**Background**

A toy brand that sells mostly online wants a programmable humanoid robot that walks on two legs. Children from six years key in a sequence on the toy itself, without phone or remote, and watch it played back. Parcels get dropped, children force limbs, and each breakage comes back as a return and a bad review.

**Goals**

- Walk forwards and backwards on hard indoor floors at 40 mm/s or more, and turn both ways.
- Commands: forward, back, left, right, kick, dance, guard and start. On guard it notices an object ahead or a noise, and answers with light and sound.
- Head, arms and hands can be posed and stay put, with 20 g in either hand.
- Stand unpowered on a 10° slope, wherever the legs have stopped.
- One hour's walking on a set of cells.

**Constraints**

- 150,000 a year.
- At most 310 mm tall and 700 g with cells.
- Supply: 6 V from AA cells, up to 14.5 mm across and 50.5 mm long. A reversed cell must do no harm.
- EN 71 and EN 62115: cells reached only with a tool, and the closing screw stays with the toy.
- A leg twisted by hand, at any point of its stride, must not damage the drive.
- Survive a 0.7 m fall onto a hard floor.
- Dry rooms, 5 to 35 °C.
- The maker is a toy moulder with hand assembly. Its moulds take at most two side slides, and its line drives one size of tapping screw; only the cells' closure may differ.

**Design reasoning**

**Two motors and a true step**

I start with what must be driven. A servo in every joint would do everything asked, but it would drain the cells in poses that a child can set by hand. So only the legs get motors. One motor for both legs would walk but couldn't turn or kick, so each leg has its own. Powered rollers under sliding feet would be simpler, but that isn't walking.

Each leg hangs on a 4 mm steel shaft. A crank turns 22 mm above it, with an eccentric of 4.5 mm throw between the prongs of a fork on the thigh. That rocks the thigh by asin(4.5/22) = 12° each way. A small pin on the same crank pulls a link to the back of the shin and bends the knee, so the advancing foot stands up to 3 mm higher. A step is 29 mm.

A foot fixed to the shin would tilt with it through about 15°. At 7° either way, a toe 55 mm ahead of the ankle moves up or down by 7 mm, more than the foot's lift. Two parallelograms with 10 mm arms, joined by an idler at the knee, keep the foot level instead. With such short arms, pin play shows at the toe, so a torsion spring round each ankle (1 mm wire, about 80 N mm by estimate) keeps the pins bearing on one side. The links are 4 by 1.5 mm steel. The longer one buckles at π² × 210,000 × 1.125 / 67.5² = 510 N.

**Torque, and a child's grip**

At 600 g one foot carries 5.9 N. The foot is held level, so its load acts on the thigh at the knee, at most 40.5 × sin 25° = 17 mm ahead of the hip. That is 100 N mm, or 4.6 N at the eccentric and at most 21 N mm on the crank. The knee link adds at most 5.9 × 27/17.7 × 1.9 = 17, so I want roughly 38 N mm plus friction.

A 130-size brushed motor gives 0.7 N mm at its best efficiency. Four spur stages of 10:30, 10:36, 10:36 and 10:40 make 155.5 to 1, and at 90 % each leave 0.7 × 155.5 × 0.656 = 71 N mm. At 9,000 rpm the crank turns at 58 rpm, which is 2 × 29 × 58/60 = 56 mm/s without slip.

For a forced leg, the output wheel drives through sloped dogs under a coil spring. At 23.5 N, a 5.7 mm mean radius and friction of 0.2, they ride out at 23.5 × tan(35° + 11°) × 5.7 = 139 N mm. Rubbing in the wheel's mesh and on its shaft brings that to about 160, with an estimated spread of 130 to 240. The motor could otherwise stall near 370. At 240 N mm the last mesh carries 24 N over 4.4 mm of tooth, or 24/(4.4 × 0.5 × 0.3) = 36 MPa, which acetal takes briefly.

The clutch has a blind spot. At both ends of the swing the eccentric stands square to the fork, and a forced thigh has no lever on the crank. The fork must resist there, so it is 1.5 mm steel; its prong starts to yield at about 180 N. A hard twist exceeds that, so before release the fork, now screwed fast to the thigh, needs a hold there that stays shut in walking and gives way before the prong yields. The knee link needs one too: where its own pin has no lever, the same twist about the knee loads it with 180 × 22/17.7 = 224 N, and it buckles at about 200 N. To be worked out are the force at which each lets go, how it snaps back, and room to move: the fork's bed in the thigh leaves it 0.1 mm, so it would stay locked even without its screw. The model still lacks both holds. A foot twisted about its ankle bypasses the clutch: the same twist puts at least 180 × 22/10 = 396 N on the level links' pins, and I have yet to calculate whether their acetal and ABS seats bear it.

**Where the cells go**

Four AA cells weigh 92 g. The shins have only about 50 mm between knee and ankle barrels, too short for a cell with contacts. A backpack could be made deep enough, but it would lift the cells by 175 mm, raising the centre of mass by 92/600 × 175 = 27 mm to about 147 mm, and moving it some 7 mm back. On a 10° slope the weight line would then fall 33 mm behind the hips. With both legs stopped forward, the heels reach only about 31 mm behind them, so the robot would tip over.

So two cells lie in each foot, behind a door in the sole. The centre of mass stays near 120 mm and the line moves 21 mm. The price is a pair of wires past ankle, knee and hip.

The door hooks in at the heel and is held by one captive M2 screw in a brass insert. Each plus contact is a flat plate behind two ribs: a cell's pip reaches it, a flat minus end can't. Each pair of cells has a resettable fuse; each motor's belongs on the main board, still drawn bare.

Turning uses one short rubber pad inboard under each ankle. One crank parks at its home switch while the other turns, and the gripping pads twist the robot round.

**Joints that stay where they are put**

An outstretched arm with 20 g in the hand loads the shoulder with (32 g × 50 mm + 20 g × 105 mm) × 9.81 = 36 N mm. Neck and shoulders have 24-sided hubs, each pressed by a steel leaf, which should hold 110 N mm in 15° clicks. Side hinge, elbow and wrist use squeezed rubber rings. I estimate 45 N mm for the side hinge at its low tolerance, against 31 needed, and 30 for the elbow against 18.

**Shells, small parts and boards**

At 150,000 a year the shells are injection moulded. ABS at 1.6 mm takes falls better than polystyrene. The visor is polycarbonate. Gears, cranks, gearbox and knee links are acetal, because they all slide on their neighbours and acetal wears little. Fork, level links and contacts are stamped, and shafts and pins are headed from wire.

Most shells split along a plane, so they need no slides. The foot shell needs two, one for the ankle's bore and one for the pin and screw holes. Left and right gearbox halves are one moulding, turned about the vertical. Seventy tapping screws, all 2.2 × 6.5, hold the robot together.

The main board sits low in the backpack. Above it, a silicone mat with eight keys, one for each command, lies on a board of its own. A microphone sits in the chest and a 28 mm speaker at the back of the head. An infrared pair in the chest and two lamps behind the visor aren't in the model yet. The head's leads pass through the hollow neck.

**Building and opening it**

The centre plate takes the hip shaft, motors and gears, then the halves close and the cranks are pressed on. Each finished leg slides on sideways: hip shaft, level stud, fork and rear link enter one after another, in view, and an E-clip holds the leg. The torso closes round drive, arms and head, and the backpack and cells follow. For service, four screws open the backpack. The torso's screws lie behind it.

**Check against the brief**

- Height: met, about 278 mm against 310.
- Mass: met by estimate, 600 g with cells against 700.
- Walking speed, both ways: 56 mm/s without slip against 40; to be tested, because the higher foot skids on its outer edge.
- Turning: to be tested. I estimate 11 to 24° for each crank turn at 45 rpm. At full speed the robot may rock and turn erratically, so in a turn the controller pulses the motor to bring the crank down to those 45 rpm.
- Commands and guard: keys, microphone and speaker are there, and the boards, drawn bare, have room for the lamps and the infrared pair; the behaviour is to be tested.
- Poses with 20 g: met by estimate at neck, shoulder and wrist, where the load lies only 4 mm off the axis; also at side hinge and elbow with new rings, with the least margin at the side hinge, but what the rings lose under lasting squeeze must be worked out; the fingers' grip on 20 g is to be tested.
- 10° slope: against tipping met by estimate with the arms down, 21 mm against 30 mm or more of sole ahead of or behind the hips; two loaded arms held out ahead add 2 × 3,700/640 = 12 mm, so that pose needs its own balance sum, and longer toes if it tips; whether the unpowered gearing holds the legs is to be tested.
- One hour: about 0.8 A, so 0.8 Ah; to be tested on alkaline cells.
- 6 V from AA cells: met, four in series; each bay is 29.6 mm wide and 54 mm long with contacts, for two of 14.5 by 50.5 mm.
- Reversed cell: met, it makes no contact, as the ribs stop it 0.6 mm short.
- Access by tool, captive screw: met. The full standards are to be tested.
- Forced leg: missed. The clutch yields in mid-swing but not at the ends, where a hard enough twist bends the fork, nor where the knee link's pin has no lever and the link buckles. Whether the level links' seats bear a twisted foot is yet to be calculated.
- 0.7 m fall: to be tested, as is the life of the leg wires.
- Dry rooms, 5 to 35 °C: not shown; the cells' output at 5 °C and the fuses' holding current at 35 °C are open sums.
- Two slides, one tapping screw: met.

design.py (build123d, millimetres) builds the pieces and their assembly, and ends with product, the parts list, where each made piece names the folder of its shop programs. Its other words: bodies: what moves as one, the first standing still; joins: how the copies of a body hold; joints: a tree, each at 0 in the pose drawn; holds_by: the pair that keeps a setting, or hand, or load; flexible: thin and springy; loops: pins that close a linkage; couples: gears, screws, belts and cables; followers: pushed along until they touch; springs: their two ends; cables: drawn only; order: each copy with the way it comes from, and how far; show: about six seconds of the product at work; bends: pressed aside as the other moves; yearly: how many are made in a year; spec: the ratings, loads, sizes and flows of such a product; drives: what moves each axis; tools: tool points with their payload; balances: it walks, flies, swims or balances. Part 1 of 4:

FILE: design.py
"""Programmable walking toy robot: two motors, crank-driven legs, hand-set arms and head, a keypad on the backpack."""

import math
from bisect import bisect
from functools import cache
from itertools import accumulate

from build123d import *


# x is forward and y to the robot's left. Left-hand pieces are drawn; the right-hand ones are their mirror images.
WALL = 1.6
DRAFT = math.tan(math.radians(0.7))
SEAM_W, SEAM_DEPTH = 0.6, 0.3  # moulded seam lines
LEFT, RIGHT = SIDES = 1, -1
FRONT, REAR = 1, -1

# Tapping screws and their bosses
SCREW_D, SCREW_L, SCREW_HEAD, SCREW_HEAD_H = 2.2, 6.5, 4.2, 1.8
PILOT, CLEARANCE, WELL, BOSS, CUP = 1.6, 2.4, 4.6, 4.6, 7.2
GRIP, SPIGOT = 1.5, 0.8

# Skeleton
HIP_AT, LEAN = (2, 0, 142.5), 3.5
THIGH, SHIN, ANKLE_HIGH = 40.5, 67.5, 39.5
NECK_Z = 81
SHOULDER_Y, SHOULDER_Z, SHOULDER_TILT = 30.6, 64.6, 13
SIDE_HINGE = 18
ELBOW = (-2, -40.3)
WRIST = (1.3, -37)
KNUCKLE = (3.2, -20.4)

NECK_TURN = -15
CRANK_ANGLE = {LEFT: 180, RIGHT: 0}
SWING = {LEFT: 15, RIGHT: 0}
SPREAD = {LEFT: 13, RIGHT: 10}
BEND = {LEFT: -4, RIGHT: -4}
TWIST = {LEFT: 18, RIGHT: 0}

# Leg linkage: an eccentric rocks the thigh by a steel fork, a pin beside it bends the knee, two parallelograms keep the foot level.
# A step is 29 mm long, and the advancing foot stands up to 3 mm higher than the other
CRANK = (0, 22)
THROW, ECCENTRIC_D, CAM_OFF, CAM_D = 4.5, 15, 3, 11.6
CRANK_PIN, CRANK_PIN_D = (1.2, -1.5), 4
FORK_ANGLE, FORK_L, PRONG, FORK_Y = 17, 28.5, 3.4, (18.4, 19.9)
ECCENTRIC_ROOM = FORK_Y[1] + 1  # home switch and thigh shell begin here, clear of the eccentric in all its end float
LUG, LUG_D, LUG_Y, LUG_PEG = (-17, -5), 8, (20, 26), 4.8
KNEE_LINK, KNEE_LINK_Y, KNEE_LINK_SECTION = 62, (26.3, 28.8), (6, 4)  # it buckles at 200 N, and 150 N stress its bow to 50 MPa
LEVEL, LINK_T, LINK_W, LINK_EYE = 10, 1.5, 4, 6.8  # steel level links: the long one buckles at 510 N
IDLER_Y, IDLER_SEAT = (17.1, 19.1), 15.9
IDLER_ROOM = 0.9  # between idler and thigh cover, more than the end float of idler and shin together
UPPER_LINK_Y, LOWER_LINK_Y = [(y, y + LINK_T) for y in (19.3, 21)]
PIN_BORE, PIN_D, PIN_HEAD = 3, 2.94, (4.6, 0.8)
PIN_JOURNAL, PIN_SHANK, STUD_L = 3.6, (2.4, 3.2), 13.5
HIP_SHAFT, HIP_TUBE, HIP_TUBE_END, HIP_COLLAR = (4, 80), 7.2, 24.6, (6, 1)
HIP_CLIP = (3.2, 7, 0.6)  # DIN 6799: groove, outside, thickness
HIP_GROOVE = (HIP_TUBE_END + 0.1, HIP_TUBE_END + 0.15 + HIP_CLIP[2])  # the knee link swings past outside the clip

# Gear train of one leg, 155.5 to 1; the other leg's is the same turned about z
MODULE, PINION, WHEELS, SHIFT, BACKLASH = 0.5, 10, (30, 36, 36, 40), 0.35, 0.09
MOTOR_AT, MOTOR_FRONT, SECOND_AXLE_ANGLE = (8.5, 59), 5.8, 226
WHEEL_Y = ((12.8, 14.6), (10.5, 12.3), (8.2, 10), (2.8, 7.2))
PINION_FROM = (10.5, 10.1, 7.8, 2.6)
AXLE_D, AXLE_Y, GEAR_PLAY = 2, ((7.1, 17.1), (1.5, 15.5), (0.6, 14.6)), 0.08
OUTPUT_D, OUTPUT_Y, COLLAR_D, COLLAR_Y = 3, (0.1, 24), 5, (13.8, 14.8)
CLUTCH_D, CLUTCH_Y, CLUTCH_TEETH, DOG_R, DOG_TOP = 14.4, (2.4, 3.7), 8, (4.4, 7), 4.4
CLUTCH_SEAT, DOG_FLANK, PLATE_BOSS = (2.5, 5.4), 55, 2.2
CLUTCH_SPRING = {"wire": 0.7, "outer": 5, "active_coils": 4, "free_length": 9, "fitted_length": 6.6}
GRIP_SPRING = {"wire": 0.35, "outer": 4, "active_coils": 7, "free_length": 11.5, "fitted_length": 9.5}
PLATE, CASE_Y = 1, 16.6
MOTOR_D, MOTOR_FLATS, MOTOR_L, MOTOR_SHAFT_L, MOTOR_BOSS = 20.1, 15.1, 25, 9, 6.1  # size 130
HOME_AT, HOME_Y, HOME_PITCH = (-4.3, 36.8), ECCENTRIC_ROOM, 6.5


# ---------------------------------------------------------------- features

def spot(axis, p, h):
    """The point p of the plane across an axis, at h along it."""
    return Vector({"x": (h, p[0], p[1]), "y": (p[0], h, p[1]), "z": (p[0], p[1], h)}[axis])


def polar(r, angle, about=(0, 0)):
    return about[0] + r * math.cos(math.radians(angle)), about[1] + r * math.sin(math.radians(angle))


def swung(p, angle, about=(0, 0)):
    return polar(math.hypot(p[0], p[1]), math.degrees(math.atan2(p[1], p[0])) + angle, about)


def heading(a, b):
    return math.degrees(math.atan2(b[1] - a[1], b[0] - a[0]))


def meet(a, ra, b, rb, hand):
    """The point ra from a and rb from b, left (1) or right (-1) of the line from a to b."""
    d = math.dist(a, b)
    return polar(ra, heading(a, b) + hand * math.degrees(math.acos((ra * ra + d * d - rb * rb) / (2 * ra * d))), a)


def rect(a0, a1, b0, b1, r=0):
    return [(a0, b0, r), (a1, b0, r), (a1, b1, r), (a0, b1, r)]


def paired(half):
    """An outline from its right half, given upward."""
    return half + [(-p[0], *p[1:]) for p in half[::-1] if p[0]]


def inset(outline, by):
    """The outline of corners (a, b, radius) moved inward; by may give each side its own amount."""
    count, corners = len(outline), [Vector(p[0], p[1]) for p in outline]
    by = by if isinstance(by, list) else [by] * count
    hand = math.copysign(1, sum(corners[k - 1].cross(corners[k]).Z for k in range(count)))
    inward = [Vector(0, 0, hand).cross(corners[(k + 1) % count] - corners[k]).normalized() for k in range(count)]
    moved = []
    for k, p in enumerate(outline):
        m, n, d, e = inward[k - 1], inward[k], by[k - 1], by[k]
        turn, r = m.cross(n).Z, p[2] if len(p) > 2 else 0
        moved.append((p[0] + (d * n.Y - e * m.Y) / turn, p[1] + (e * m.X - d * n.X) / turn, r and max(r - math.copysign(1, turn * hand) * (d + e) / 2, 0.2)))
    return moved


def rim(axis, outline, h):
    """The outline as a wire at h, its corners rounded."""
    corners, ends, edges = [spot(axis, p, h) for p in outline], [], []
    for k, (p, c) in enumerate(zip(outline, corners)):
        a, b = (corners[k - 1] - c).normalized(), (corners[(k + 1) % len(corners)] - c).normalized()
        half, r = math.radians(a.get_angle(b)) / 2, p[2] if len(p) > 2 else 0
        ends.append((c + a * (r / math.tan(half)), c + (a + b).normalized() * (r / math.sin(half) - r), c + b * (r / math.tan(half)), r))
    for k, (start, middle, end, r) in enumerate(ends):
        edges += ([Edge.make_three_point_arc(start, middle, end)] if r else []) + [Edge.make_line(end, ends[(k + 1) % len(ends)][0])]
    return Wire(edges)


def prism(axis, outline, *levels):
    """The outline lofted through levels (h, inset)."""
    return Solid.make_loft([rim(axis, inset(outline, by), h) for h, by in levels], ruled=True)


def slab(axis, outline, root, tip, by=0.0):
    """A rib, pad or pocket that has the outline at its root and narrows by the draft to its tip."""
    return prism(axis, outline, (root, by), (tip, by + DRAFT * abs(tip - root)))


def plate(axis, outline, h0, h1):
    return Solid.extrude(Face(rim(axis, outline, h0)), spot(axis, (0, 0), h1 - h0))


def turned(axis, p, *steps):
    """A round feature through steps (h, diameter)."""
    points = [(steps[0][0], 0), *[s for s in steps if s[1]], (steps[-1][0], 0)]
    return Solid.revolve(Face(Wire.make_polygon([spot(axis, polar(d / 2, 50, p), h) for h, d in points])), 360, Axis(spot(axis, p, 0), spot(axis, (0, 0), 1)))


def post(axis, p, root, tip, d):
    """A drafted boss or core pin, d across at its tip."""
    return turned(axis, p, (root, d + 2 * DRAFT * abs(tip - root)), (tip, d))


def rod(axis, p, h0, h1, d):
    return turned(axis, p, (h0, d), (h1, d))


def dome(axis, p, base, top, d):
    """A spherical cap, d across at its base."""
    rise = top - base
    r = (d * d / 4 + rise * rise) / (2 * abs(rise))
    half = math.asin(d / 2 / r) / 2
    at = lambda s, h: spot(axis, polar(s, 50, p), h)
    arc = Edge.make_three_point_arc(at(d / 2, base), at(r * math.sin(half), top - math.copysign(r * (1 - math.cos(half)), rise)), at(0, top))
    return Solid.revolve(Face(Wire([arc, Edge.make_line(at(0, top), at(0, base)), Edge.make_line(at(0, base), at(d / 2, base))])), 360, Axis(at(0, 0), spot(axis, (0, 0), 1)))


def capsule(a, b, d):
    r, run = d / 2, (Vector(b) - Vector(a)).length
    s = r * math.sqrt(0.5)
    side = Wire([Edge.make_three_point_arc((0, 0, -r), (s, 0, -s), (r, 0, 0)), Edge.make_line((r, 0, 0), (r, 0, run)), Edge.make_three_point_arc((r, 0, run), (s, 0, run + s), (0, 0, run + r)), Edge.make_line((0, 0, run + r), (0, 0, -r))])
    return Plane(a, z_dir=Vector(b) - Vector(a)) * Solid.revolve(Face(side), 360, Axis.Z)


def trimmed(solid, facets, by=0.0):
    """The solid cut back to facets (point, outward direction), each moved inward by so much."""
    for point, way in facets:
        way = Vector(way).normalized()
        solid = solid.split(Plane(Vector(point) - way * by, z_dir=way), keep=Keep.BOTTOM).solid()
    return solid


def faceted(facets, by=0.0, radius=0.0):
    """The convex body within facets, its edges rounded."""
    core = trimmed(Solid.make_box(260, 260, 260, Plane((-130, -130, -130))), facets, by + radius)
    return Solid(core.offset_3d([], radius, kind=Kind.ARC).wrapped) if radius else core


def both(*facets):
    return [((p[0], s * p[1], p[2]), (n[0], s * n[1], n[2])) for p, n in facets for s in (SIDES if n[1] else (1,))]


def crown(profile, radius, by=0.0):
    """What lies behind a face that follows the profile (x, z) and is bowed across by radius; a negative radius faces backward."""
    way, centre = math.copysign(1, radius), max((x for x, _ in profile), key=abs) - radius
    curve = Edge.make_spline([(x, 0, z) for x, z in profile])
    points = [curve @ t + (curve % t).cross(Vector(0, way * by, 0)) for t in (k / 12 for k in range(13))]
    points = [Vector(2 * centre - p.X, 0, p.Z) for p in points]
    hub = [points[-1], Vector(centre, 0, points[-1].Z), Vector(centre, 0, points[0].Z), points[0]]
    return Solid.revolve(Face(Wire([Edge.make_spline(points), *(Edge.make_line(a, b) for a, b in zip(hub, hub[1:]))])), 360, Axis((centre, 0, 0), (0, 0, 1)))


def cut(*tools):
    add(list(tools), mode=Mode.SUBTRACT)


def within(skin, *features):
    """Bosses and ribs, ended inside the wall."""
    return [s for feature in features for s in (feature & skin).solids()]


def other_hand(left):
    with BuildPart() as right:
        add(left)
        mirror(about=Plane.XZ, mode=Mode.REPLACE)
    return right.part


class Screw:
    """A tapping screw along an axis: its head bears at seat, its shank points way, and it clamps grip of the near piece."""

    def __init__(self, axis, p, seat, way, grip=GRIP):
        self.axis, self.p, self.seat, self.way, self.joint = axis, p, seat, way, seat + way * grip

    def place(self, side=LEFT):
        flip = lambda v: Vector(v.X, side * v.Y, v.Z)
        return Plane(flip(spot(self.axis, self.p, self.seat)), z_dir=flip(spot(self.axis, (0, 0), -self.way))).location

    def cup(self, root):
        return post(self.axis, self.p, root, self.joint + self.way * SPIGOT, CUP)

    def well(self, mouth):
        """The head's well, the clearance hole, and the socket that centres the boss."""
        wide, past = WELL + 2 * DRAFT * abs(self.seat - mouth), self.joint + self.way * (SPIGOT + 0.1)
        return turned(self.axis, self.p, (mouth, wide), (self.seat, WELL), (self.seat, CLEARANCE), (self.joint, CLEARANCE), (self.joint, BOSS + 0.15), (past, BOSS + 0.5))

    def hole(self):
        return rod(self.axis, self.p, self.seat - self.way * 0.5, self.joint + self.way * 0.5, CLEARANCE)

    def boss(self, root):
        return post(self.axis, self.p, root, self.joint, BOSS)

    def pilot(self, before=0.0):
        end, wide = self.seat + self.way * (SCREW_L + 0.7), PILOT + 2 * DRAFT * SCREW_L
        return turned(self.axis, self.p, (self.joint - self.way * (before + 0.01), SCREW_D), *[(self.joint, SCREW_D)] * bool(before), (self.joint + self.way * 0.3, wide), (end, PILOT))


def dowel(axis, p, joint, root, pin):
    """A post that ends at the joint in a pin, or in the pin's hole."""
    way = math.copysign(1, joint - root)
    stump = post(axis, p, root, joint, 4)
    return stump + turned(axis, p, (joint - way, 1.9), (joint + way * 1.6, 1.9), (joint + way * 2, 1.3)) if pin else stump - post(axis, p, joint + way * 0.1, joint - way * 2.6, 2)


# ---------------------------------------------------------------- sculpted bodies

def section(x, y0, y1, z0, z1, n, mid, slope, side):
    """Half an outline across X at x: y0 to y1 wide at mid, out to z1 or z0. n: 2 an ellipse, 6 nearly square. It leans in from mid by slope, the draft."""
    y, half, high = (y0 + y1) / 2, (y1 - y0) / 2, (z1 if side > 0 else z0) - mid
    lean = min(slope * abs(high), 0.6 * half)
    turns = [k * math.pi / 400 for k in range(401)]
    rise = [abs(math.sin(t)) ** (2 / n) if 0 < k < 400 else 0 for k, t in enumerate(turns)]
    fine = [(x, y + (half - lean * r) * math.copysign(abs(math.cos(t)) ** (2 / n), math.cos(t)), mid + high * r) for t, r in zip(turns, rise)]
    run = [0, *accumulate(math.dist(a, b) for a, b in zip(fine, fine[1:]))]
    spots = [(bisect(run, s := run[-1] * k / 12) - 1, s) for k in range(1, 12)]
    points = [fine[0], *(tuple(a + (b - a) * (s - run[i]) / (run[i + 1] - run[i]) for a, b in zip(fine[i], fine[i + 1])) for i, s in spots), fine[-1]]
    ways = [Vector(0, -lean, way * high).normalized() * (run[-1] / 12) for way in (1, -1)]
    return Wire([Edge.make_spline(points, ways, parameters=list(range(13)), scale=False), Edge.make_line((x, y0, mid), (x, y1, mid))])


def domed(row, depth):
    """Rows that close the end row over depth."""
    x, y0, y1, z0, z1, n, mid = row
    y = (y0 + y1) / 2
    return [(x - depth * (1 - math.sqrt(1 - f * f)), y + (y0 - y) * f, y + (y1 - y) * f, mid + (z0 - mid) * f, mid + (z1 - mid) * f, n, mid) for f in (1, 0.99, 0.97, 0.93, 0.87, 0.8, 0.7, 0.6, 0.5, 0.4, 0.3, 0.2, 0.1)]


def even(rows, count=18):
    """Rows at even steps, on curves that pass through the given ones and never overshoot them."""
    steps = [math.hypot(b[0] - a[0], max(abs(v - u) for u, v in zip(a[1:5], b[1:5]))) for a, b in zip(rows, rows[1:])]
    rates = [[(v - u) / h for u, v in zip(a, b)] for a, b, h in zip(rows, rows[1:], steps)]
    slopes = [rates[0], *([2 * p * q / (p + q) if p * q > 0 else 0 for p, q in zip(a, b)] for a, b in zip(rates, rates[1:])), rates[-1]]
    out = []
    for i in range(count):
        s, k = i * sum(steps) / (count - 1), 0
        while k < len(steps) - 1 and s > steps[k]:
            s, k = s - steps[k], k + 1
        t, h = s / steps[k], steps[k]
        out.append([(1 + 2 * t) * (1 - t) ** 2 * a + t * (1 - t) ** 2 * h * p + t * t * (3 - 2 * t) * b + t * t * (t - 1) * h * q for a, b, p, q in zip(rows[k], rows[k + 1], slopes[k], slopes[k + 1])])
    return out


def body(rows, side, at, wall=0.0, dome_depth=0):
    """The half on one side of a smooth solid along X through rows (x, y0, y1, z0, z1, n, mid); with wall, the room in it."""
    if wall:
        slope = lambda k, i: (rows[min(k + 1, len(rows) - 1)][i] - rows[max(k - 1, 0)][i]) / (rows[min(k + 1, len(rows) - 1)][0] - rows[max(k - 1, 0)][0])
        rows = [(r[0], *(r[i] + wall * math.hypot(1, slope(k, i)) * (1 if i % 2 else -1) for i in range(1, 5)), *r[5:]) for k, r in enumerate(rows)]
    if dome_depth:
        rows = rows[:-1] + domed((rows[-1][0] - wall, *rows[-1][1:]), dome_depth - wall)
    rows = [(*r[:6], r[6] - side * wall / 2) for r in even(rows)]
    near = [(rows[max(k - 1, 0)], rows[min(k + 1, len(rows) - 1)]) for k in range(len(rows))]
    steep = [min(math.hypot(1, max(abs(b[1] - a[1]), abs(b[2] - a[2])) / (b[0] - a[0])), 4) for a, b in near]
    return Solid.make_loft([at * section(*r, 2 * DRAFT * s, side) for r, s in zip(rows, steep)])


# ---------------------------------------------------------------- turning hub of neck and shoulders: its axis is y, the torso's wall lies at y = 0

HUB_D, HUB_BORE, HUB_FLATS, HUB_SIDES, HUB_FLANGE = 13, 9.6, 19, 24, (-4.7, -2.1)
HUB_TAB = [(0, 8), (5, 7), (5, 10.9), (0, 12)]
# The detent spring's ends lie loose in their pockets. The hub's play takes 0.15 of its press; the rest gives 18 N at 720 MPa and holds 0.11 N m.
LEAF_L, LEAF_W, LEAF_T, LEAF_PRESS, LEAF_SPAN = 25, 3, 0.6, 0.5, 21.4
LEAF_RAMP = (4.2, 1.7)  # long and deep: a leaf that stands in the rear pocket leans 1.4 at most out of line, and rides up as the torso closes
LEAF_AT = (0, sum(HUB_FLANGE) / 2, -HUB_FLATS / 2 - LEAF_T + LEAF_PRESS)
NECK_FRAME = Pos(0, 0, NECK_Z) * Rot(90, 0, 0)
SHOULDER_FRAME = {s: Pos(0, s * SHOULDER_Y, SHOULDER_Z) * Rot(s * SHOULDER_TILT, 0, 0) for s in SIDES}
HUB_FRAMES = [NECK_FRAME, SHOULDER_FRAME[LEFT], SHOULDER_FRAME[RIGHT] * Rot(0, 0, 180)]


def hub_half(half):
    """Journal, many-sided flange for the detent spring, and in the front half the tab that meets the stops."""
    flats = [polar(HUB_FLATS / 2 / math.cos(math.pi / HUB_SIDES), (k + 0.5) * 360 / HUB_SIDES) for k in range(HUB_SIDES)]
    flange = plate("y", flats, -6, -1) + plate("y", HUB_TAB, -6, -1)
    flange &= slab("x", rect(*HUB_FLANGE, -14, 14), 0, half * 12)
    return flange + (rod("y", (0, 0), -3, 1.2, HUB_D) & plate("x", rect(-6, 4, -9, 9), 0, half * 9))


def hub_stop(half, angle):
    """The rib that the tab meets at that angle: with its flank, or past a quarter turn with its tip."""
    y, (x, z) = LEAF_AT[1], swung(HUB_TAB[2 if half == FRONT else 3], angle)
    top, depth, tip = (z + 0.5, 5, 6) if z > 0 else (z - 0.02, 2, 8.6)
    rib = prism("x", rect(y - 1.5, y + 3, top - depth, top), (half * 30, -DRAFT * (30 - abs(x))), (half * tip, DRAFT * (abs(x) - tip)))
    return trimmed(rib, [((x, 0, z), spot("y", swung((-half, 0), angle), 0))] * (z > 0), 0.02) - rod("y", (0, 0), -6, 1, HUB_FLATS + 1.2)


def hub_seats(half, travel):
    """In a torso shell: the pocket that holds one end of the detent spring, the ramp and funnel that lead into it, and a stop for the hub's tab."""
    (y, z), (run, drop), side, face = LEAF_AT[1:], LEAF_RAMP, LEAF_W / 2 + 0.1, LEAF_SPAN / 2
    mouth, slot = half * (face - run), rect(y - side, y + side, z, z + LEAF_T + 0.5)
    seat = slab("x", rect(y - 3.2, y + 3, z - drop - 0.5, z + 2.3), half * 30, half * face, -0.1)
    nose = prism("x", rect(y - 3.1, y + 3, z - drop - 0.45, z + LEAF_T), (half * (face + 1), 0), (mouth, 0.06))
    funnel = prism("x", slot, (mouth - half * 0.05, [-drop, 0, 0, -0.7]), (half * face, 0), (half * (LEAF_L / 2 + 0.1), 0))
    return [(seat + nose - funnel).solid(), hub_stop(half, travel[half == REAR])]


def make_detent_spring():
    with BuildPart() as leaf:
        with BuildSketch():
            RectangleRounded(LEAF_L, LEAF_W, 0.5)
        extrude(amount=LEAF_T)
    return leaf.part


# ---------------------------------------------------------------- head

HELMET = [(82, -16, 16, -11, 20, 2.5, 0), (86.5, -21, 21, -15, 24.6, 2.5, 0), (94, -24.4, 24.4, -19, 28, 2.3, 0), (103, -26, 26, -21.9, 30.2, 2.2, 0), (135.5, -26.2, 26.2, -22.6, 30.6, 2.15, 0)]
HELMET_DOME, CHIN, NAPE_SLOPE = 25, 82.8, 0.16
UPRIGHT = Plane((0, 0, 0), x_dir=(0, 0, 1), z_dir=(1, 0, 0))
EAR_AT, EAR_R, EAR_H, EAR_L = (20.8, 107.8), 9, 11.6, {FRONT: 13.6, REAR: 5.6}
COLLAR, NECK_RANGE = 27, (-45, 45)
VISOR = paired([(0, 86.4, 60), (17.2, 87.8, 4), (22.6, 105, 36), (18.8, 123.4, 13), (0, 126.4, 50)])
GOGGLES = paired([(1.6, 106.3, 1.2), (3.8, 102.8, 2), (16.6, 102.8, 5.5), (16.6, 116, 6.5)])
SPEAKER_AT, SPEAKER_X, SPEAKER_D, GRILLE_D = (0, 107.4), -16, 28, 20
HELMET_SCREW = Screw("x", (0, 129.7), -2.4, FRONT)
HELMET_DOWELS = [(s * 9, 82.8) for s in SIDES]
EYES = [(s * 9, 109.5) for s in SIDES]
EYE_BOARD, EYE_BOARD_X, EYE_BOARD_T = rect(-17.5, 17.5, 95, 115.5, 3), 14, 1
EYE_SCREWS = [Screw("x", (s * 11, 99.5), EYE_BOARD_X, FRONT, 2.1) for s in SIDES]


@cache
def helmet_skin(half, by=0.0):
    return trimmed(body(HELMET, half, UPRIGHT, by, HELMET_DOME), [((0, 0, CHIN), (DRAFT if half == FRONT else -NAPE_SLOPE, 0, -1))], by)


def ears(half, by=0.0):
    ball = Solid.make_sphere(1, Plane((0, 0, 0), x_dir=(0, 1, 0), z_dir=(0, 0, -half)), angle3=180)
    oval = ball.transform_geometry(Matrix([[EAR_L[half] - by * 0.7, 0, 0, 0], [0, EAR_R - by, 0, 0], [0, 0, EAR_H - by, 0]]))
    return [Pos(-half * by / 3, s * EAR_AT[0], EAR_AT[1]) * oval for s in SIDES]


def helmet_half(half):
    """Shell with half of each ear, of the collar and of the neck's hub."""
    add(helmet_skin(half))
    add(ears(half))
    add(trimmed(rod("z", (0, 0), NECK_Z, CHIN + 3, COLLAR), [((0, 0, 0), (-half, 0, 0)), ((0, 0, NECK_Z + 0.15), (half * DRAFT, 0, -1))]))
    add(NECK_FRAME * hub_half(half))
    cut(helmet_skin(half, WALL))
    cut(*ears(half, WALL), rod("z", (0, 0), NECK_Z - 6, CHIN + 5, HUB_BORE))


@cache
def make_helmet_front():
    with BuildPart() as shell:
        helmet_half(FRONT)
        cut(slab("x", VISOR, 10, 32))
        add(within(helmet_skin(FRONT, WALL / 2) + rod("x", HELMET_SCREW.p, -2, 1, 5), HELMET_SCREW.boss(22)))
        cut(HELMET_SCREW.pilot(), *[post("x", p, -0.1, 2.6, 1.7) for p in HELMET_DOWELS])
    return shell.part


@cache
def make_helmet_rear():
    with BuildPart() as shell:
        helmet_half(REAR)
        seat = turned("x", SPEAKER_AT, (-26, 31.4), (SPEAKER_X + 2.5, 31)) - turned("x", SPEAKER_AT, (-27, 23.6), (SPEAKER_X, 24), (SPEAKER_X, SPEAKER_D + 0.3), (SPEAKER_X + 3, SPEAKER_D + 0.6))
        add(within(helmet_skin(REAR, WALL / 2), seat, HELMET_SCREW.cup(-22)))
        for s in SIDES:  # these posts keep the visor in its window
            add(within(helmet_skin(REAR, WALL / 2) + Solid.make_box(20, 44, 20, Plane((-3, -22, 98))), post("x", (s * 16.4, SPEAKER_AT[1]), -22, EYE_BOARD_X - 0.03, 2.8)))
        add([turned("x", p, (-1, 1.6), (1.6, 1.6), (2, 1.1)) for p in HELMET_DOWELS])
        ring = turned("x", SPEAKER_AT, (-26, GRILLE_D + 1.3), (-17, GRILLE_D + 1)) - turned("x", SPEAKER_AT, (-26, GRILLE_D - 1.3), (-17, GRILLE_D - 1))
        bridges = [plate("x", [SPEAKER_AT, polar(15, a - 30, SPEAKER_AT), polar(15, a + 30, SPEAKER_AT)], -20.3, -16) for a in (30, 150, 270)]
        cut(ring.cut(*bridges), HELMET_SCREW.well(-22))
    return shell.part


@cache
def make_visor():
    with BuildPart() as visor:
        add(helmet_skin(FRONT, 0.2) & slab("x", VISOR, 11.6, 32, 0.17))
        add(helmet_skin(FRONT, WALL + 0.2) & prism("x", VISOR, (11.6, -0.95), (32, 0)) & slab("x", rect(-21.75, 21.75, 80, 132), 11, 32))  # flange
        add(Pos(1, 0, 0) * helmet_skin(FRONT) & prism("x", GOGGLES, (18, -0.3), (32, 0.5)))
        cut(body(HELMET, FRONT, UPRIGHT, 3.3, HELMET_DOME), plate("y", [(11, 116.8), (16.2, 128), (11, 128)], -25, 25))
        add(within(helmet_skin(FRONT, 2.4), *[screw.boss(30) for screw in EYE_SCREWS]))
        cut(*[screw.pilot() for screw in EYE_SCREWS])
    return visor.part


@cache
def make_eye_mask():
    back = EYE_BOARD_X + EYE_BOARD_T
    with BuildPart() as mask:
        add(plate("x", inset(EYE_BOARD, 0.8), back, EYE_SCREWS[0].joint))
        add([post("x", p, back + 0.5, back + 6, 9.4) for p in EYES])
        cut(*[turned("x", p, (back - 0.5, 5.6), (back + 6.5, 7.4)) for p in EYES], *[screw.hole() for screw in EYE_SCREWS])
    return mask.part


# ---------------------------------------------------------------- torso

BACK, WAIST, BELT_Y, BELT_Z = -20.5, 13.6, 31.2, 14.6
FLANKS = both(((0, 34.4, 48), (0.015, 1, math.tan(math.radians(SHOULDER_TILT)))), ((0, 34.4, 48), (0.015, 1, -0.06)), ((0, 32.8, 21), (0.015, 0.42, -1)),
              ((0, 0, WAIST), (0.015, 0, -1)), ((0, 0, NECK_Z), (0.015, 0, 1)), ((0, 15, NECK_Z), (0.015, 0.24, 1)), ((13, 0, 80.8), (0.5, 0, 1)), ((-4, 0, 0), (-1, 0, 0)))
CHEST = both(((19.5, 0, 77.3), (1, 0, 0.6)), ((24, 0, 70), (1, 0, 0.12)), ((21.3, 34, 50), (1, 0.3, 0.18)), ((23.3, 0, 14), (1, 0, -0.2)), ((20.6, 27.4, 18.5), (1, 0.25, -0.18)), ((20.6, 27.4, 18.5), (1, 0.71, -0.18)))
SPINE = both(((-BACK, 0, 0), (1, 0, 0)), ((-BACK, 28, 48), (1, 1, 0.02)))
BELT = both(((0, BELT_Y, 0), (0.015, 1, 0)), ((0, 0, BELT_Z), (0.015, 0, -1)), ((0, 0, 27), (0, 0, 1)), ((15.8, 31, 0), (1, 0.25, 0)), ((19, 0, 0), (1, 0, 0)), ((-4, 0, 0), (-1, 0, 0)))
TONGUE = paired([(14.2, WAIST + 0.6), (16.4, WAIST + 1.6), (16.9, 25, 20), (11, 40.5, 15), (9.3, 52, 20), (4, 60, 5)])
TONGUE_FACE, TONGUE_BOW = [(23.6, 10), (26.9, 24), (30.6, 40), (31.7, 50), (31, 63)], 80
INSERT = paired([(3.5, 36.4, 6), (8.4, 39.5, 3), (7, 50.5, 15), (2.9, 56.8, 3.6)])
PORTS, MICROPHONE = [(0, 50), (0, 42.7)], (0, 64.3)
PANEL = both(((19.5, 0, 76.8), (0.36, 0, 1)), ((19.3, 26.7, 75.9), (0.8, 0.6, 0.8)), ((21.5, 34.1, 49.8), (0.65, 1, 0.31)), ((21.5, 34.1, 49.8), (0.8, 1, -0.65)), ((24.8, 27, 41.7), (0.9, 0.33, -1)))
PANEL_FACE, PANEL_BOW = [(29.4, 34), (30.6, 48), (30.3, 58), (29, 67), (26.2, 76), (23.5, 82)], 125
TORSO_SCREWS = [Screw("x", (s * y, z), 7.5, FRONT) for y, z in ((17.5, 74.9), (27.3, 46.5)) for s in SIDES]
PANEL_SCREWS = [Screw("x", (s * 23.3, 62), 19.1, FRONT) for s in SIDES]
CHEST_BOARD, CHEST_BOARD_X, CHEST_BOARD_T = rect(-13.5, 13.5, 34, 69, 2), 20.7, 1
CHEST_SCREWS = [Screw("x", (s * 10, 61), CHEST_BOARD_X, FRONT, CHEST_BOARD_T) for s in SIDES]
PACK_FRONT = BACK
BASE_SCREWS = [Screw("x", (s * 24, z), PACK_FRONT - WALL, FRONT, WALL) for z in (27, 62) for s in SIDES]
# Each hole passes its leads' plugs straight; the left one takes the chest's JST PHR-5, 11.8 x 4.5, beside six wires
CABLE_HOLES = [rect(16.4, 23.6, 30.6, 44, 1), rect(-23.6, -17.6, 34, 42, 1.5), rect(-5.4, 5.4, 70.8, 75.8, 1)]
TAB_H, REAR_TABS, FRONT_TAB = 5, (30, 64), 27  # the gearbox's tabs


def turned_back(facets, half):
    return [((half * p[0], *p[1:]), (half * n[0], *n[1:])) for p, n in facets]


@cache
def torso_skin(half, by=0.0):
    past, round_edge = [((-half * by / 2, 0, 0), (-half, 0, 0))], 1.2 * (by == 0)
    trunk = faceted(turned_back(FLANKS[:-1] + (CHEST if half == FRONT else SPINE) + [((-8, 0, 0), (-1, 0, 0))], half), by, round_edge)
    return trimmed((trunk + faceted(turned_back(BELT, half), by, round_edge / 2)).solid(), past)


def torso_half(half):
    """Shell with the seats of neck and shoulders, and the openings for gearbox, forks, knee links and leg wires."""
    cut(torso_skin(half, WALL))
    seats = [SHOULDER_FRAME[LEFT] * seat for seat in hub_seats(half, SWING_RANGE)]
    seats += [seat.mirror(Plane.XZ) for seat in seats] + [NECK_FRAME * seat for seat in hub_seats(half, NECK_RANGE)]
    ribs = [slab("x", rect(s * (HOME_Y + HOME_CASE[2] - 0.05), s * 36, 37, 39), half * 24, half * 0.3) for s in SIDES]  # they keep the home switches on their posts
    add(within(torso_skin(half, WALL / 2), *seats, *ribs))
    cut(*[frame * rod("y", (0, 0), -1.9, 2, HUB_D + 0.3) for frame in HUB_FRAMES])
    cut(slab("x", rect(-21, 21, 10, 18.5), -half, half * 15.3), slab("x", rect(-29.4, 29.4, 10, 18), -half, half * 8.2))


@cache
def make_torso_front():
    with BuildPart() as shell:
        add(torso_skin(FRONT))
        add(slab("x", TONGUE, 20, 34) & crown(TONGUE_FACE, TONGUE_BOW))
        torso_half(FRONT)
        socket = slab("x", rect(-2.7, 2.7, FRONT_TAB - 4.2, FRONT_TAB + 4.2, 1), 28, 18.7)
        pads = [post("x", screw.p, 26, screw.seat, CUP) for screw in PANEL_SCREWS] + [slab("x", inset(INSERT, -1.6), 29, 23.8)]
        add(within(torso_skin(FRONT, WALL / 2), socket, *pads, *[screw.boss(28) for screw in TORSO_SCREWS]))
        add([turned("x", screw.p, (screw.joint, BOSS), (24.5, BOSS + 0.2), (27.2, BOSS)) for screw in CHEST_SCREWS])
        cut(plate("x", rect(-PLATE - 0.1, PLATE + 0.1, FRONT_TAB - TAB_H / 2 - 0.1, FRONT_TAB + TAB_H / 2 + 0.1), 18, 21), slab("x", INSERT, 23, 34), post("x", MICROPHONE, 21, 27, 7))
        cut(*[screw.pilot() for screw in TORSO_SCREWS + CHEST_SCREWS], *[screw.hole() for screw in PANEL_SCREWS], *[post("x", screw.p, 26, screw.joint, BOSS + 0.3) for screw in PANEL_SCREWS])
    return shell.part


@cache
def make_torso_rear():
    with BuildPart() as shell:
        add(torso_skin(REAR))
        torso_half(REAR)
        add(within(torso_skin(REAR, WALL / 2) + trimmed(torso_skin(FRONT, WALL + 0.2), [((13, 0, 0), (1, 0, 0))]), *[screw.cup(BACK) for screw in TORSO_SCREWS]))
        add([post("x", screw.p, BACK + 1, screw.seat + SCREW_L + 2, BOSS) for screw in BASE_SCREWS])
        cut(*[screw.well(BACK - 1) for screw in TORSO_SCREWS], *[screw.pilot() for screw in BASE_SCREWS])
        cut(*[plate("x", hole, BACK - 1, BACK + WALL + 0.2) for hole in CABLE_HOLES], *[slab("x", rect(s * 19, s * 26.3, 10, 18), -6, -14) for s in SIDES])
        cut(*[plate("x", rect(-PLATE - 0.1, PLATE + 0.1, z - TAB_H / 2 - 0.1, z + TAB_H / 2 + 0.1), BACK - 1, BACK + 2) for z in REAR_TABS])
    return shell.part


def panel_skin(by=0.0):
    return faceted(PANEL + FLANKS[:4] * bool(by) + [((15 - 2 * by, 0, 0), (-1, 0, 0)), ((36, 0, 0), (1, 0, 0))], by) & crown(PANEL_FACE, PANEL_BOW, by)


@cache
def make_chest_panel():
    with BuildPart() as panel:
        add(panel_skin())
        fillet([e for e in panel.edges() if e.center().X > 21], 0.6)
        add(faceted(FLANKS[:4]), mode=Mode.INTERSECT)
        cut(panel_skin(1.5))
        cut(torso_skin(FRONT, -0.05), plate("x", rect(-45, 45, 25, 90), 10, 18.6))
        add(within(crown(PANEL_FACE, PANEL_BOW, 0.7), *[screw.boss(30) for screw in PANEL_SCREWS]))
        cut(slab("x", inset(TONGUE, -0.15), 20, 34), turned("x", MICROPHONE, (26, 2), (28.8, 2), (30.3, 6)), *[screw.pilot() for screw in PANEL_SCREWS])
    return panel.part


@cache
def make_sensor_insert():
    back = CHEST_BOARD_X + CHEST_BOARD_T + 0.03
    with BuildPart() as insert:
        add(slab("x", INSERT, 23, 34, 0.15) & crown(TONGUE_FACE, TONGUE_BOW, -0.9))
        add(plate("x", inset(INSERT, -1.1), back, 23.75))
        room = slab("x", INSERT, back - 0.5, 34, 1.5) & crown(TONGUE_FACE, TONGUE_BOW, 0.7)
        middle = (PORTS[0][1] + PORTS[1][1]) / 2
        cut(room - slab("x", rect(-10, 10, middle - 0.7, middle + 0.7), 34, back - 0.6))  # the baffle between emitter and receiver
        cut(*[turned("x", p, (28, 3.2), (31, 3.2), (33.5, 7)) for p in PORTS])
    return insert.part


PELVIS_Y, PELVIS_FACE = 16.8, [(2, -18), (9, -15.3), (15.3, -9.5), (19, -3), (21.9, 4.5), (25, 17)]
PELVIS_SIDE = [(30, 20), (-17.5, 20), (-16.3, -16.3, 15), (30, -16.3)]
PELVIS_SCREW = Screw("z", (0, 0), -13.8, 1)


def pelvis_skin(by=0.0):
    return crown(PELVIS_FACE, TONGUE_BOW, by) & plate("y", inset(PELVIS_SIDE, by), -20, 20) & slab("z", rect(-30, 30, -PELVIS_Y, PELVIS_Y), WAIST - 0.05 + by, -20, by)


@cache
def make_pelvis():
    with BuildPart() as pelvis:
        add(pelvis_skin())
        fillet([e for e in pelvis.edges() if abs(e.center().Y) > PELVIS_Y - 1 and e.center().Z < WAIST - 1], 1)
        cut(pelvis_skin(WALL))
        add(PELVIS_SCREW.cup(-15.2))
        cut(PELVIS_SCREW.well(-17), plate("y", paired([(11, -5.3), (13.9, -2), (14.6, WAIST + 1)]), -18, 18))
    return pelvis.part


# ---------------------------------------------------------------- backpack

PACK_SEAM = -24.6
PACK = paired([(22.5, -9, 5), (29.3, -0.5, 7), (35, 45, 300), (30, 87, 7), (22, 95, 5)])
PACK_TAPER = [2.5, 4.2, 4.2, 3, 1, 3, 4.2, 4.2, 2.5, 0.8]
PACK_FACE, PACK_BOW = [(-44.8, -14), (-49.3, 12), (-51.5, 45), (-49.8, 70), (-43, 100)], -110
BAND_Y, BAND_FACE, BAND_BOW = 19.3, [(-50.5, 52), (-50.3, 70), (-48.2, 85), (-44.6, 100)], -160
KEY_FACE = [(-52.4, 40), (-52.4, 52), (-51.3, 70), (-49.2, 85), (-45.6, 100)]
LID = paired([(21, 4.2, 1), (23, 6.5, 2), (26.6, 38, 2), (24.4, 43, 1), (0, 44.3, 100)])
PACK_RIB_Y, PACK_RIB_Z, PACK_KNOB = 11.2, (15, 36), (0, 3.2)
PACK_SLOT = (-32.8, 68.6)
PACK_SCREWS = [Screw("x", (s * y, z), -33, FRONT) for y, z in ((22, 84.5), (16, -2)) for s in SIDES]
KEY_CROSS = 69.8
ARROW_KEY = paired([(3.4, 0.9, 0.5), (3.4, 3.2, 1), (6.5, 6.6, 0.8), (3, 10.6, 4)])
TURN_KEY = [(5.4, -2.3, 1), (8.3, -5.7, 1), (13.8, -5, 4), (16.6, 0, 4), (13.8, 5, 4), (8.3, 5.7, 1), (5.4, 2.3, 1)]
SIDE_KEY = [(5.5, 55.8, 0.6), (8.2, 49.9, 0.6), (13.3, 53.4, 8), (15.4, 59.8, 0.7), (10.4, 58.9, 4)]
KEYS = {"forward": [(y, KEY_CROSS + z, r) for y, z, r in ARROW_KEY], "back": [(y, KEY_CROSS - z, r) for y, z, r in ARROW_KEY],
        "left": [(y, KEY_CROSS + z, r) for y, z, r in TURN_KEY], "right": [(-y, KEY_CROSS + z, r) for y, z, r in TURN_KEY],
        "kick": SIDE_KEY, "dance": [(-y, z, r) for y, z, r in SIDE_KEY], "go": paired([(0, 47.6, 12), (6.2, 49, 0.6), (4, 54.8, 0.6)]), "alert": rect(-14.3, -5.7, 81.1, 87.1, 2.9)}
KEY_AT = {name: (round(sum(p[0] for p in key) / len(key), 1), round(sum(p[1] for p in key) / len(key), 1)) for name, key in KEYS.items()}
KEY_BOARD, KEY_BOARD_X, KEY_BOARD_T, MAT_T = paired([(23, 44, 2), (23, 78.5, 2), (16.5, 78.5, 1), (16.5, 89.5, 2)]), -39.6, 1.2, 1.2
KEY_SKIRT, KEY_TRAVEL, PILL = (0.7, 1, 0.5), 0.9, (3.5, 0.5)  # the skirt's reach, rise and thickness
KEY_SCREWS = [Screw("x", (s * 19.6, z), KEY_BOARD_X, REAR, KEY_BOARD_T) for z in (49.5, 74.5) for s in SIDES]
MAIN_BOARD, MAIN_BOARD_X, MAIN_BOARD_T = paired([(10.5, -6.8, 1), (10.5, 3.2, 1), (26, 3.2, 2), (26, 33, 2), (16, 33, 1), (16, 41.5, 2)]), -27.4, 1.6
MAIN_SCREWS = [Screw("x", p, MAIN_BOARD_X - MAIN_BOARD_T, FRONT, MAIN_BOARD_T) for p in ((22, 7.2), (-22, 7.2), (12, 37.5), (-12, 37.5))]
POWER_SWITCH = (0, -4.5)


def pack_skin(by=0.0):
    sides = prism("x", PACK, (PACK_SEAM + by, by), (-53, [t + by for t in PACK_TAPER]))
    return sides & crown(PACK_FACE, PACK_BOW, by)


@cache
def make_backpack_cover():
    with BuildPart() as cover:
        add(pack_skin())
        fillet(cover.faces().sort_by(Axis.X)[0].edges(), 2.2)
        add(slab("x", rect(-BAND_Y, BAND_Y, 55, 94.3), -40, -53) & crown(BAND_FACE, BAND_BOW))
        add(slab("x", LID, -45, -54) & crown(PACK_FACE, PACK_BOW, -0.9))
        add(within(Solid.make_box(10, 60, 60, Plane((-58.6, -30, -5))), *[capsule((-47.3, s * PACK_RIB_Y, PACK_RIB_Z[0]), (-48.9, s * PACK_RIB_Y, PACK_RIB_Z[1]), 9) for s in SIDES]))
        add(dome("x", PACK_KNOB, -47.3, -51, 9.4) + post("x", PACK_KNOB, -46, -47.3, 9.4))
        cut(pack_skin(WALL))
        inside = crown(PACK_FACE, PACK_BOW, 0.8) & prism("x", PACK, (PACK_SEAM, 0.8), (-53, [t + 0.8 for t in PACK_TAPER]))
        mat = KEY_BOARD_X - KEY_BOARD_T - MAT_T
        add(within(inside, *[screw.cup(-52) for screw in PACK_SCREWS], *[screw.boss(-52) + post("x", screw.p, -52, mat, 6) for screw in KEY_SCREWS]))
        cut(*[slab("x", inset(key, -0.35), -42, -54) for key in KEYS.values()])
        cut(*[screw.well(-52) for screw in PACK_SCREWS], *[screw.pilot() for screw in KEY_SCREWS], slab("x", rect(-2.5, 2.5, -12, -6), PACK_SEAM + 1, -32.5))
        cut(*[pack_slot(s) for s in SIDES])
        seam = plate("x", inset(LID, -0.2 - SEAM_W), -45, -54) - plate("x", inset(LID, -0.2), -44, -55)
        cut(seam - crown(PACK_FACE, PACK_BOW, SEAM_DEPTH) - rod("x", PACK_KNOB, -44, -55, 10))
    return cover.part


def pack_slot(s):
    """The sunk field on each side of the backpack, and the slot in it."""
    floor = lambda y: [((0, s * y, 0), (0.146, -s, -0.098))]
    field = trimmed(prism("y", rect(-7, 4.5, -18.5, 5.6, 5.2), (s * 25, -0.5), (-s * 3, 0)), floor(-0.75))
    pad = turned("y", (0, 0), (-s * 3, 8.6), (s * 2, 6.4)) - trimmed(rod("y", (0, 0), -s * 3, s * 3, 10), floor(-0.1))
    return Pos(PACK_SLOT[0], s * 30.55, PACK_SLOT[1]) * (field - pad + slab("y", rect(-1.2, 1.2, -2.5, 2.5, 1), s * 20, -s * 3, -0.25)).solid()


def base_skin(by=0.0):
    tray = prism("x", PACK, (PACK_SEAM - by, by), (-23.2, by + 0.1), (PACK_FRONT - by, 3 + by / 2))
    return tray - turned("z", (25, 0), *[(z, d + 2 * by) for z, d in ((82, 87), (92, 95.8), (97, 98.2))])  # room for the helmet


@cache
def make_backpack_base():
    with BuildPart() as base:
        add(base_skin())
        cut(base_skin(WALL))
        add([screw.boss(PACK_FRONT - 1) for screw in PACK_SCREWS + MAIN_SCREWS])
        cut(*[screw.pilot() for screw in PACK_SCREWS + MAIN_SCREWS], *[screw.hole() for screw in BASE_SCREWS])
        cut(*[plate("x", hole, PACK_FRONT + 1, PACK_FRONT - WALL - 0.2) for hole in CABLE_HOLES])
    return base.part

@cache
def make_key_mat():
    """Each key stands on a sloped skirt that snaps through; a carbon pill is moulded into its foot and bridges two pads of the board."""
    under, (reach, rise, thick) = KEY_BOARD_X - KEY_BOARD_T, KEY_SKIRT
    top, pill_back = under - MAT_T, under - KEY_TRAVEL - PILL[1]
    with BuildPart() as mat:
        add(plate("x", inset(KEY_BOARD, 0.3), under, top))
        add(within(crown(KEY_FACE, BAND_BOW), *[prism("x", key, (top, -reach), (top - rise, 0), (-54, 0.15)) for key in KEYS.values()]))
        for name, key in KEYS.items():
            hollow = prism("x", key, (under + 0.1, thick - reach - 0.1), (top + 0.1, thick - reach), (top - rise + 0.1, thick))
            cut(hollow - rod("x", KEY_AT[name], pill_back, top - rise, PILL[0]))
        cut(*[rod("x", screw.p, under + 1, under - 2, BOSS + 0.2) for screw in KEY_SCREWS])
    return mat.part


def pill_at(name):
    return facing(KEY_BOARD_X - KEY_BOARD_T - KEY_TRAVEL, REAR, KEY_AT[name])


# ---------------------------------------------------------------- arms

POD = [(0, -13.6, 13.6, -16.6, 19, 2.7, 0), (7, -13.2, 13.2, -17, 19.6, 2.7, 0), (29.4, -11.9, 11.9, -15.8, 18, 2.7, 0)]
POD_DOME, POD_GAP, OUTWARD = 13.4, 0.15, Plane((0, 0, 0), x_dir=(0, 1, 0), z_dir=(1, 0, 0))
POD_SCREW = Screw("x", (7.2, -5.5), -4, FRONT)
POD_DOWEL = (4.4, 9.3)
HINGE_AT, ARM_HEAD_R, ARM_HEAD_X, ARM_HEAD_BACK, TRUNNION = (SIDE_HINGE, 0), 11.3, 6.6, -4, (4.3, 10.8)
SWING_RANGE, SPREAD_RANGE = (-45, 121), (3.5, 49)
RING_CORD, RING_GAP, SHOULDER_RING, ELBOW_RING = 2, 1.55, 4.5, 5  # friction rings, squeezed by 22 %
SHOULDER_GAP = 1.4  # less than the other rings' gap, as the shoulder's shells give way to their ring
ARM_Y, ELBOW_D, ELBOW_KNUCKLE = 8.7, 13, 7
UPPER_ARM = [(-11.6, -3), (-11.6, ELBOW[1] + 0.85), (ELBOW[0], ELBOW[1] + 0.15), (11.6, ELBOW[1] + 9.6), (11.6, -3)]
FOREARM = [(-9.6, -0.85), (-9.6, WRIST[1]), (12.2, WRIST[1]), (12.2, -12.1), (0, -0.15)]
BEND_RANGE, TWIST_RANGE = (-10, 80), (-90, 90)
ARM_COVER, ARM_SCREW = paired([(5.2, -31.6, 1), (9.8, -29, 1), (9.8, -14.4, 1)]), Screw("y", (0, -22.4), -6.2, 1)
WRIST_D, WRIST_WALL, WRIST_FLANGE, WRIST_TAB = 6, 3, 8.4, (2.2, 6.4)
WRIST_TOP = WRIST_WALL + 2  # a rubber ring lies on the wrist's flange and is squeezed by a rib of the forearm
CLAMP_SCREWS = [Screw("y", (WRIST[0] + s * 5.5, -27.4), -2.3, 1) for s in SIDES]
CLAMP_W, CLAMP_TOP, CLAMP_FACE, CAP_STEM = 18.2, -23, -1.02, 4.5
ELBOW_SCREW = Screw("y", (0, 0), -4.6, 1)


@cache
def pod_skin(half, by=0.0):
    return trimmed(body(POD, half, OUTWARD, by, POD_DOME), [((0, POD_GAP, 0), (half * DRAFT, -1, 0))], by)


def pod_half(half):
    """Shoulder shell with half of its hub, the slot for the upper arm and a socket for its trunnion."""
    add(pod_skin(half))
    add(hub_half(half))
    add(capsule((half * 6, 15.5, 11.1), (half * 8.4, 15.5, 11.1), 3))  # the pip beside the slot
    cut(pod_skin(half, WALL), rod("y", (0, 0), -6, 3, HUB_BORE))
    cut(slab("x", [(12.2, 16), (12.2, 6), (11.5, -2), (11.5, -9), (7, -16), (34, -16), (34, 16)], -half, half * (ARM_HEAD_X + 0.4)))
    add(within(pod_skin(half, WALL / 2), post("x", HINGE_AT, half * 18, half * (ARM_HEAD_X + 0.22), 11.6)))
    cut(post("x", HINGE_AT, half * 6, half * (TRUNNION[1] + 0.4), TRUNNION[0] + 0.15), post("x", HINGE_AT, half * 6, 1 + half * 14.6, TRUNNION[0] - 0.2))


@cache
def make_shoulder_front_left():
    with BuildPart() as shell:
        pod_half(FRONT)
        cut(rod("x", HINGE_AT, 6, ARM_HEAD_X + 0.2 + SHOULDER_GAP, SHOULDER_RING + 2 * RING_CORD + 0.8))
        add(within(pod_skin(FRONT, WALL / 2) + rod("x", POD_SCREW.p, -4, 1, 6), POD_SCREW.boss(18)))
        add(within(pod_skin(FRONT, WALL / 2), dowel("x", POD_DOWEL, 0.02, 18, False)))
        cut(POD_SCREW.pilot())
    return shell.part


@cache
def make_shoulder_rear_left():
    with BuildPart() as shell:
        pod_half(REAR)
        at = lambda back, z, angle: swung((ARM_HEAD_BACK - back, z), angle, HINGE_AT)
        faces = [[at(back, z, SPREAD_RANGE[z > 0]) for z in (-7.5, -3.2, 3.2, 8.5)] for back in (0.03, 1.7)]
        ribs = [faces[0] + faces[1][::-1], *[[at(back, z, angle) for back, z, _ in rect(1, 5.8, s * 5.7, s * 6.9)] for s, angle in zip((-1, 1), SPREAD_RANGE)]]
        add(within(pod_skin(REAR, WALL / 2), POD_SCREW.cup(-18), *[prism("x", rib, (-18, -0.18), (-3.5, 0.02)) for rib in ribs]))  # the arm's stop both ways, and its two braces
        add(within(pod_skin(REAR, WALL / 2) + rod("x", POD_DOWEL, -1, 3, 3), dowel("x", POD_DOWEL, -0.02, -18, True)))
        cut(POD_SCREW.well(-19))
    return shell.part


def limb_facets(outline, front, rear):
    """A limb open toward the body: drafted sides, a flat outer face, and bevels to it at front and rear."""
    hand, facets = math.copysign(1, sum(a[0] * b[1] - a[1] * b[0] for a, b in zip(outline, outline[1:] + outline[:1]))), []
    for a, b in zip(outline, outline[1:] + outline[:1]):
        facets.append(((a[0], -ARM_Y, a[1]), (hand * (b[1] - a[1]), DRAFT * math.dist(a, b), hand * (a[0] - b[0]))))
    x0, x1 = min(p[0] for p in outline), max(p[0] for p in outline)
    return facets + [((0, ARM_Y, 0), (0, 1, 0)), ((0, -ARM_Y - 5, 0), (0, -1, 0)), ((x1 - front[0], ARM_Y, 0), (front[1], front[0], 0)), ((x0 + rear[0], ARM_Y, 0), (-rear[1], rear[0], 0))]


def limb_skin(facets, by=0.0):
    return trimmed(faceted(facets, by, 1.2 * (by == 0)), [((0, -ARM_Y - by, 0), (0, -1, 0))])


def cap_stem(tip, root):
    return post("y", (0, 0), root, tip, CAP_STEM)


def cap_bore(p, tip, y0, y1, play=0.2):
    """The bore in which a cap's stem runs."""
    return turned("y", p, *[(y, CAP_STEM + play + 2 * DRAFT * (y - tip)) for y in (y0, y1)])


@cache
def make_upper_arm_left():
    facets = limb_facets(UPPER_ARM, (5.5, 2.6), (2.4, 2))
    cheeks = [((s * ARM_HEAD_X, ARM_HEAD_BACK, 0), (s, DRAFT, 0)) for s in SIDES]
    head = trimmed(rod("x", (0, 0), -9, 9, 2 * ARM_HEAD_R) + plate("x", rect(-9, ARM_Y - 0.01, -16, -4), -9, 9), [((0, ARM_HEAD_BACK, 0), (0, -1, 0)), *cheeks])
    head_room = trimmed(plate("x", [(-9.5, -18), (ARM_Y - WALL - 0.01, -18), (ARM_Y - WALL - 0.01, 9, 6.5), (-9.5, 9.25)], -9, 9), cheeks, WALL)
    relief = plate("x", [(-12, -14.6), (1, -12.6, 9), (12, -6), (12, 0), (-12, 0)], -14, 14)  # clears the shoulder
    with BuildPart() as arm:
        add(limb_skin(facets) - relief - trimmed(limb_skin(facets, WALL), [((0, 3.6, 0), (0, 1, 0))]))
        add(head)
        add(limb_skin(facets, 0.02) & prism("y", rect(-ARM_HEAD_X, ARM_HEAD_X, -15, -7.6), (ARM_HEAD_BACK + 0.02, -0.02), (ARM_Y, [0, -0.18, 0.16, -0.18])))
        add([Pos(0, *polar(ARM_HEAD_R - 0.6, -18)) * Solid.make_sphere(2.3)])  # the pip on the shoulder
        cut(trimmed(limb_skin(facets, WALL), [((0, ARM_Y, -12.8), (0, DRAFT, 1))]))
        cut(head_room)
        add(slab("y", rect(1 - ARM_HEAD_X, ARM_HEAD_X - 1, -WALL / 2, WALL / 2), ARM_Y - 1, ARM_HEAD_BACK + 0.5))  # this rib holds the cheeks apart against the friction ring
        for s in SIDES:
            add(turned("x", (0, 0), (s * (ARM_HEAD_X - 1), 7.8), (s * (ARM_HEAD_X + 0.2), 7.8), (s * (ARM_HEAD_X + 0.2), TRUNNION[0]), (s * (TRUNNION[1] - 0.4), TRUNNION[0]), (s * TRUNNION[1], TRUNNION[0] - 0.8)))
        add(within(limb_skin(facets), post("y", ELBOW, 9, -9, ELBOW_D + 3.4)) + [ARM_SCREW.boss(ARM_Y - 1)])
        cut(post("y", ELBOW, -9, 0.15, ELBOW_D + 0.6), post("y", ELBOW, 9, ELBOW_KNUCKLE, ELBOW_D + 0.6))
        add(turned("y", ELBOW, (0.15, ELBOW_D), (ELBOW_KNUCKLE, ELBOW_D - 0.2)))
        add(plate("y", [ELBOW, polar(7.4, 37, ELBOW), polar(7.6, 80, ELBOW), polar(7.6, 125, ELBOW), polar(7.4, 172, ELBOW)], 0.15, ELBOW_KNUCKLE) & post("y", ELBOW, 0, 8, ELBOW_D + 1.2))
        cut(cap_bore(ELBOW, ELBOW_SCREW.joint, -1, 8), rod("y", ELBOW, 0, RING_GAP - 0.15, ELBOW_RING + 2 * RING_CORD + 0.5), ARM_SCREW.pilot())
    return arm.part


@cache
def make_arm_cover():
    with BuildPart() as cover:
        add(plate("y", ARM_COVER, -ARM_Y, -ARM_Y + WALL))
        add(ARM_SCREW.cup(-ARM_Y + 1))
        cut(ARM_SCREW.well(-ARM_Y - 0.5))
    return cover.part


@cache
def make_forearm_left():
    facets, (x, z) = limb_facets(FOREARM, (6, 2.8), (2.4, 2)), WRIST
    with BuildPart() as arm:
        add(limb_skin(facets))
        cut(limb_skin(facets, WALL) - slab("y", rect(-12, 15, z - 2, z + WRIST_WALL - 0.05), 10, -10) - post("y", (0, 0), 9, -11, ELBOW_D + 3.4))
        cut(post("y", (0, 0), 9, -0.15, ELBOW_D + 0.6))
        add(post("y", (0, 0), -ARM_Y, -0.15, ELBOW_D - 0.2))
        ribs = [slab("y", rect(-12, 15, low, low + t), ARM_Y, reach) for low, t, reach in ((CLAMP_TOP - 1.3, 1.3, -0.9), (z + WRIST_TOP + RING_GAP - 0.1, 1.5, -0.5))]
        add(within(limb_skin(facets, WALL / 2), *ribs, *[screw.boss(ARM_Y) for screw in CLAMP_SCREWS]))
        cut(slab("y", rect(x - CLAMP_W / 2 - 0.25, x + CLAMP_W / 2 + 0.25, z - 1, z + 4), -ARM_Y - 0.5, 0), rod("z", (x, 0), z - 1, z + 4, WRIST_D), *[screw.pilot() for screw in CLAMP_SCREWS])
        cut(post("y", (0, 0), -9, ELBOW_SCREW.seat, 8), ELBOW_SCREW.hole(), cap_bore((0, 0), ELBOW_SCREW.joint, ELBOW_SCREW.joint, 0))
    return arm.part


@cache
def make_wrist_clamp():
    """Its origin lies on the wrist's axis, level with the elbow."""
    z, screws = WRIST[1], [Screw("y", (screw.p[0] - WRIST[0], screw.p[1]), screw.seat, 1) for screw in CLAMP_SCREWS]
    with BuildPart() as clamp:
        add(slab("y", rect(-CLAMP_W / 2, CLAMP_W / 2, z + 0.15, CLAMP_TOP, 0.8), -0.02, -ARM_Y + 0.1))
        cut(slab("y", rect(1.5 - CLAMP_W / 2, CLAMP_W / 2 - 1.5, z + WRIST_WALL, CLAMP_TOP - 1.5), 0, -ARM_Y + WALL), plate("y", rect(-10, 10, z + WRIST_WALL, -22), CLAMP_FACE, 1))
        add([post("y", screw.p, -ARM_Y + 1, CLAMP_FACE, CUP - 0.4) + rod("y", screw.p, -2, screw.joint, BOSS) for screw in screws])
        add([slab("y", rect(s * 4.5, s * 6.3, z + 2, -30), -ARM_Y + 1, -WRIST_TAB[0] - 0.02) for s in SIDES])  # the wrist's stops
        cut(rod("z", (0, 0), z - 1, z + WRIST_WALL + 0.1, WRIST_D), *[post("y", screw.p, -9, screw.seat, WELL) for screw in screws], *[screw.hole() for screw in screws])
    return clamp.part


def domed_cap(d, foot, shoulder, top, tip):
    """A hollow domed cap whose stem is a hinge pin."""
    screw = Screw("y", (0, 0), tip - GRIP, 1)
    with BuildPart() as cap:
        add(turned("y", (0, 0), (foot, d), (shoulder, d - 2 * DRAFT * (shoulder - foot))))
        add(dome("y", (0, 0), shoulder, top, d - 2 * DRAFT * (shoulder - foot)))
        cut(turned("y", (0, 0), (foot - 0.1, d - 2.8), (shoulder - 0.7, d - 3.1), (top - 1.9, 4)))
        add(cap_stem(tip, top - 1))
        cut(screw.pilot())
    return cap.part


@cache
def make_elbow_cap():
    return domed_cap(ELBOW_D, ELBOW_KNUCKLE + 0.02, 8.6, 10.2, ELBOW_SCREW.joint)


HAND = [(0, -11, 9.5, -6.8, 8.2, 3, 3.2), (4, -14.2, 13.2, -7.6, 10.2, 3.1, 3.2), (10.5, -15.6, 16.8, -7.6, 11, 3.3, 3.2), (17, -15.4, 16, -6, 10.6, 3.8, 3.2), (23.5, -14.6, 14.6, -2.6, 9, 4.6, 3.2)]
DOWNWARD = Plane((0, 0, 0), x_dir=(0, 0, -1), z_dir=(0, 1, 0))
HAND_GAP, HAND_END, PALM, HAND_BACK = -0.15, -23.1, -1, 1
HAND_SCREW, THUMB_SCREW = Screw("y", (0.2, -15), -4, 1), Screw("y", (11.8, -10), 1.4, -1)
HAND_DOWEL = (-7.5, -5)
FINGER_X, FINGER_D, KNUCKLE_PIN = (-9, -3, 3, 9), 6.8, (2.4, 14)
FINGER = [KNUCKLE, (3, -29.6), (-4, -32.5), (-9.8, -31.3)]
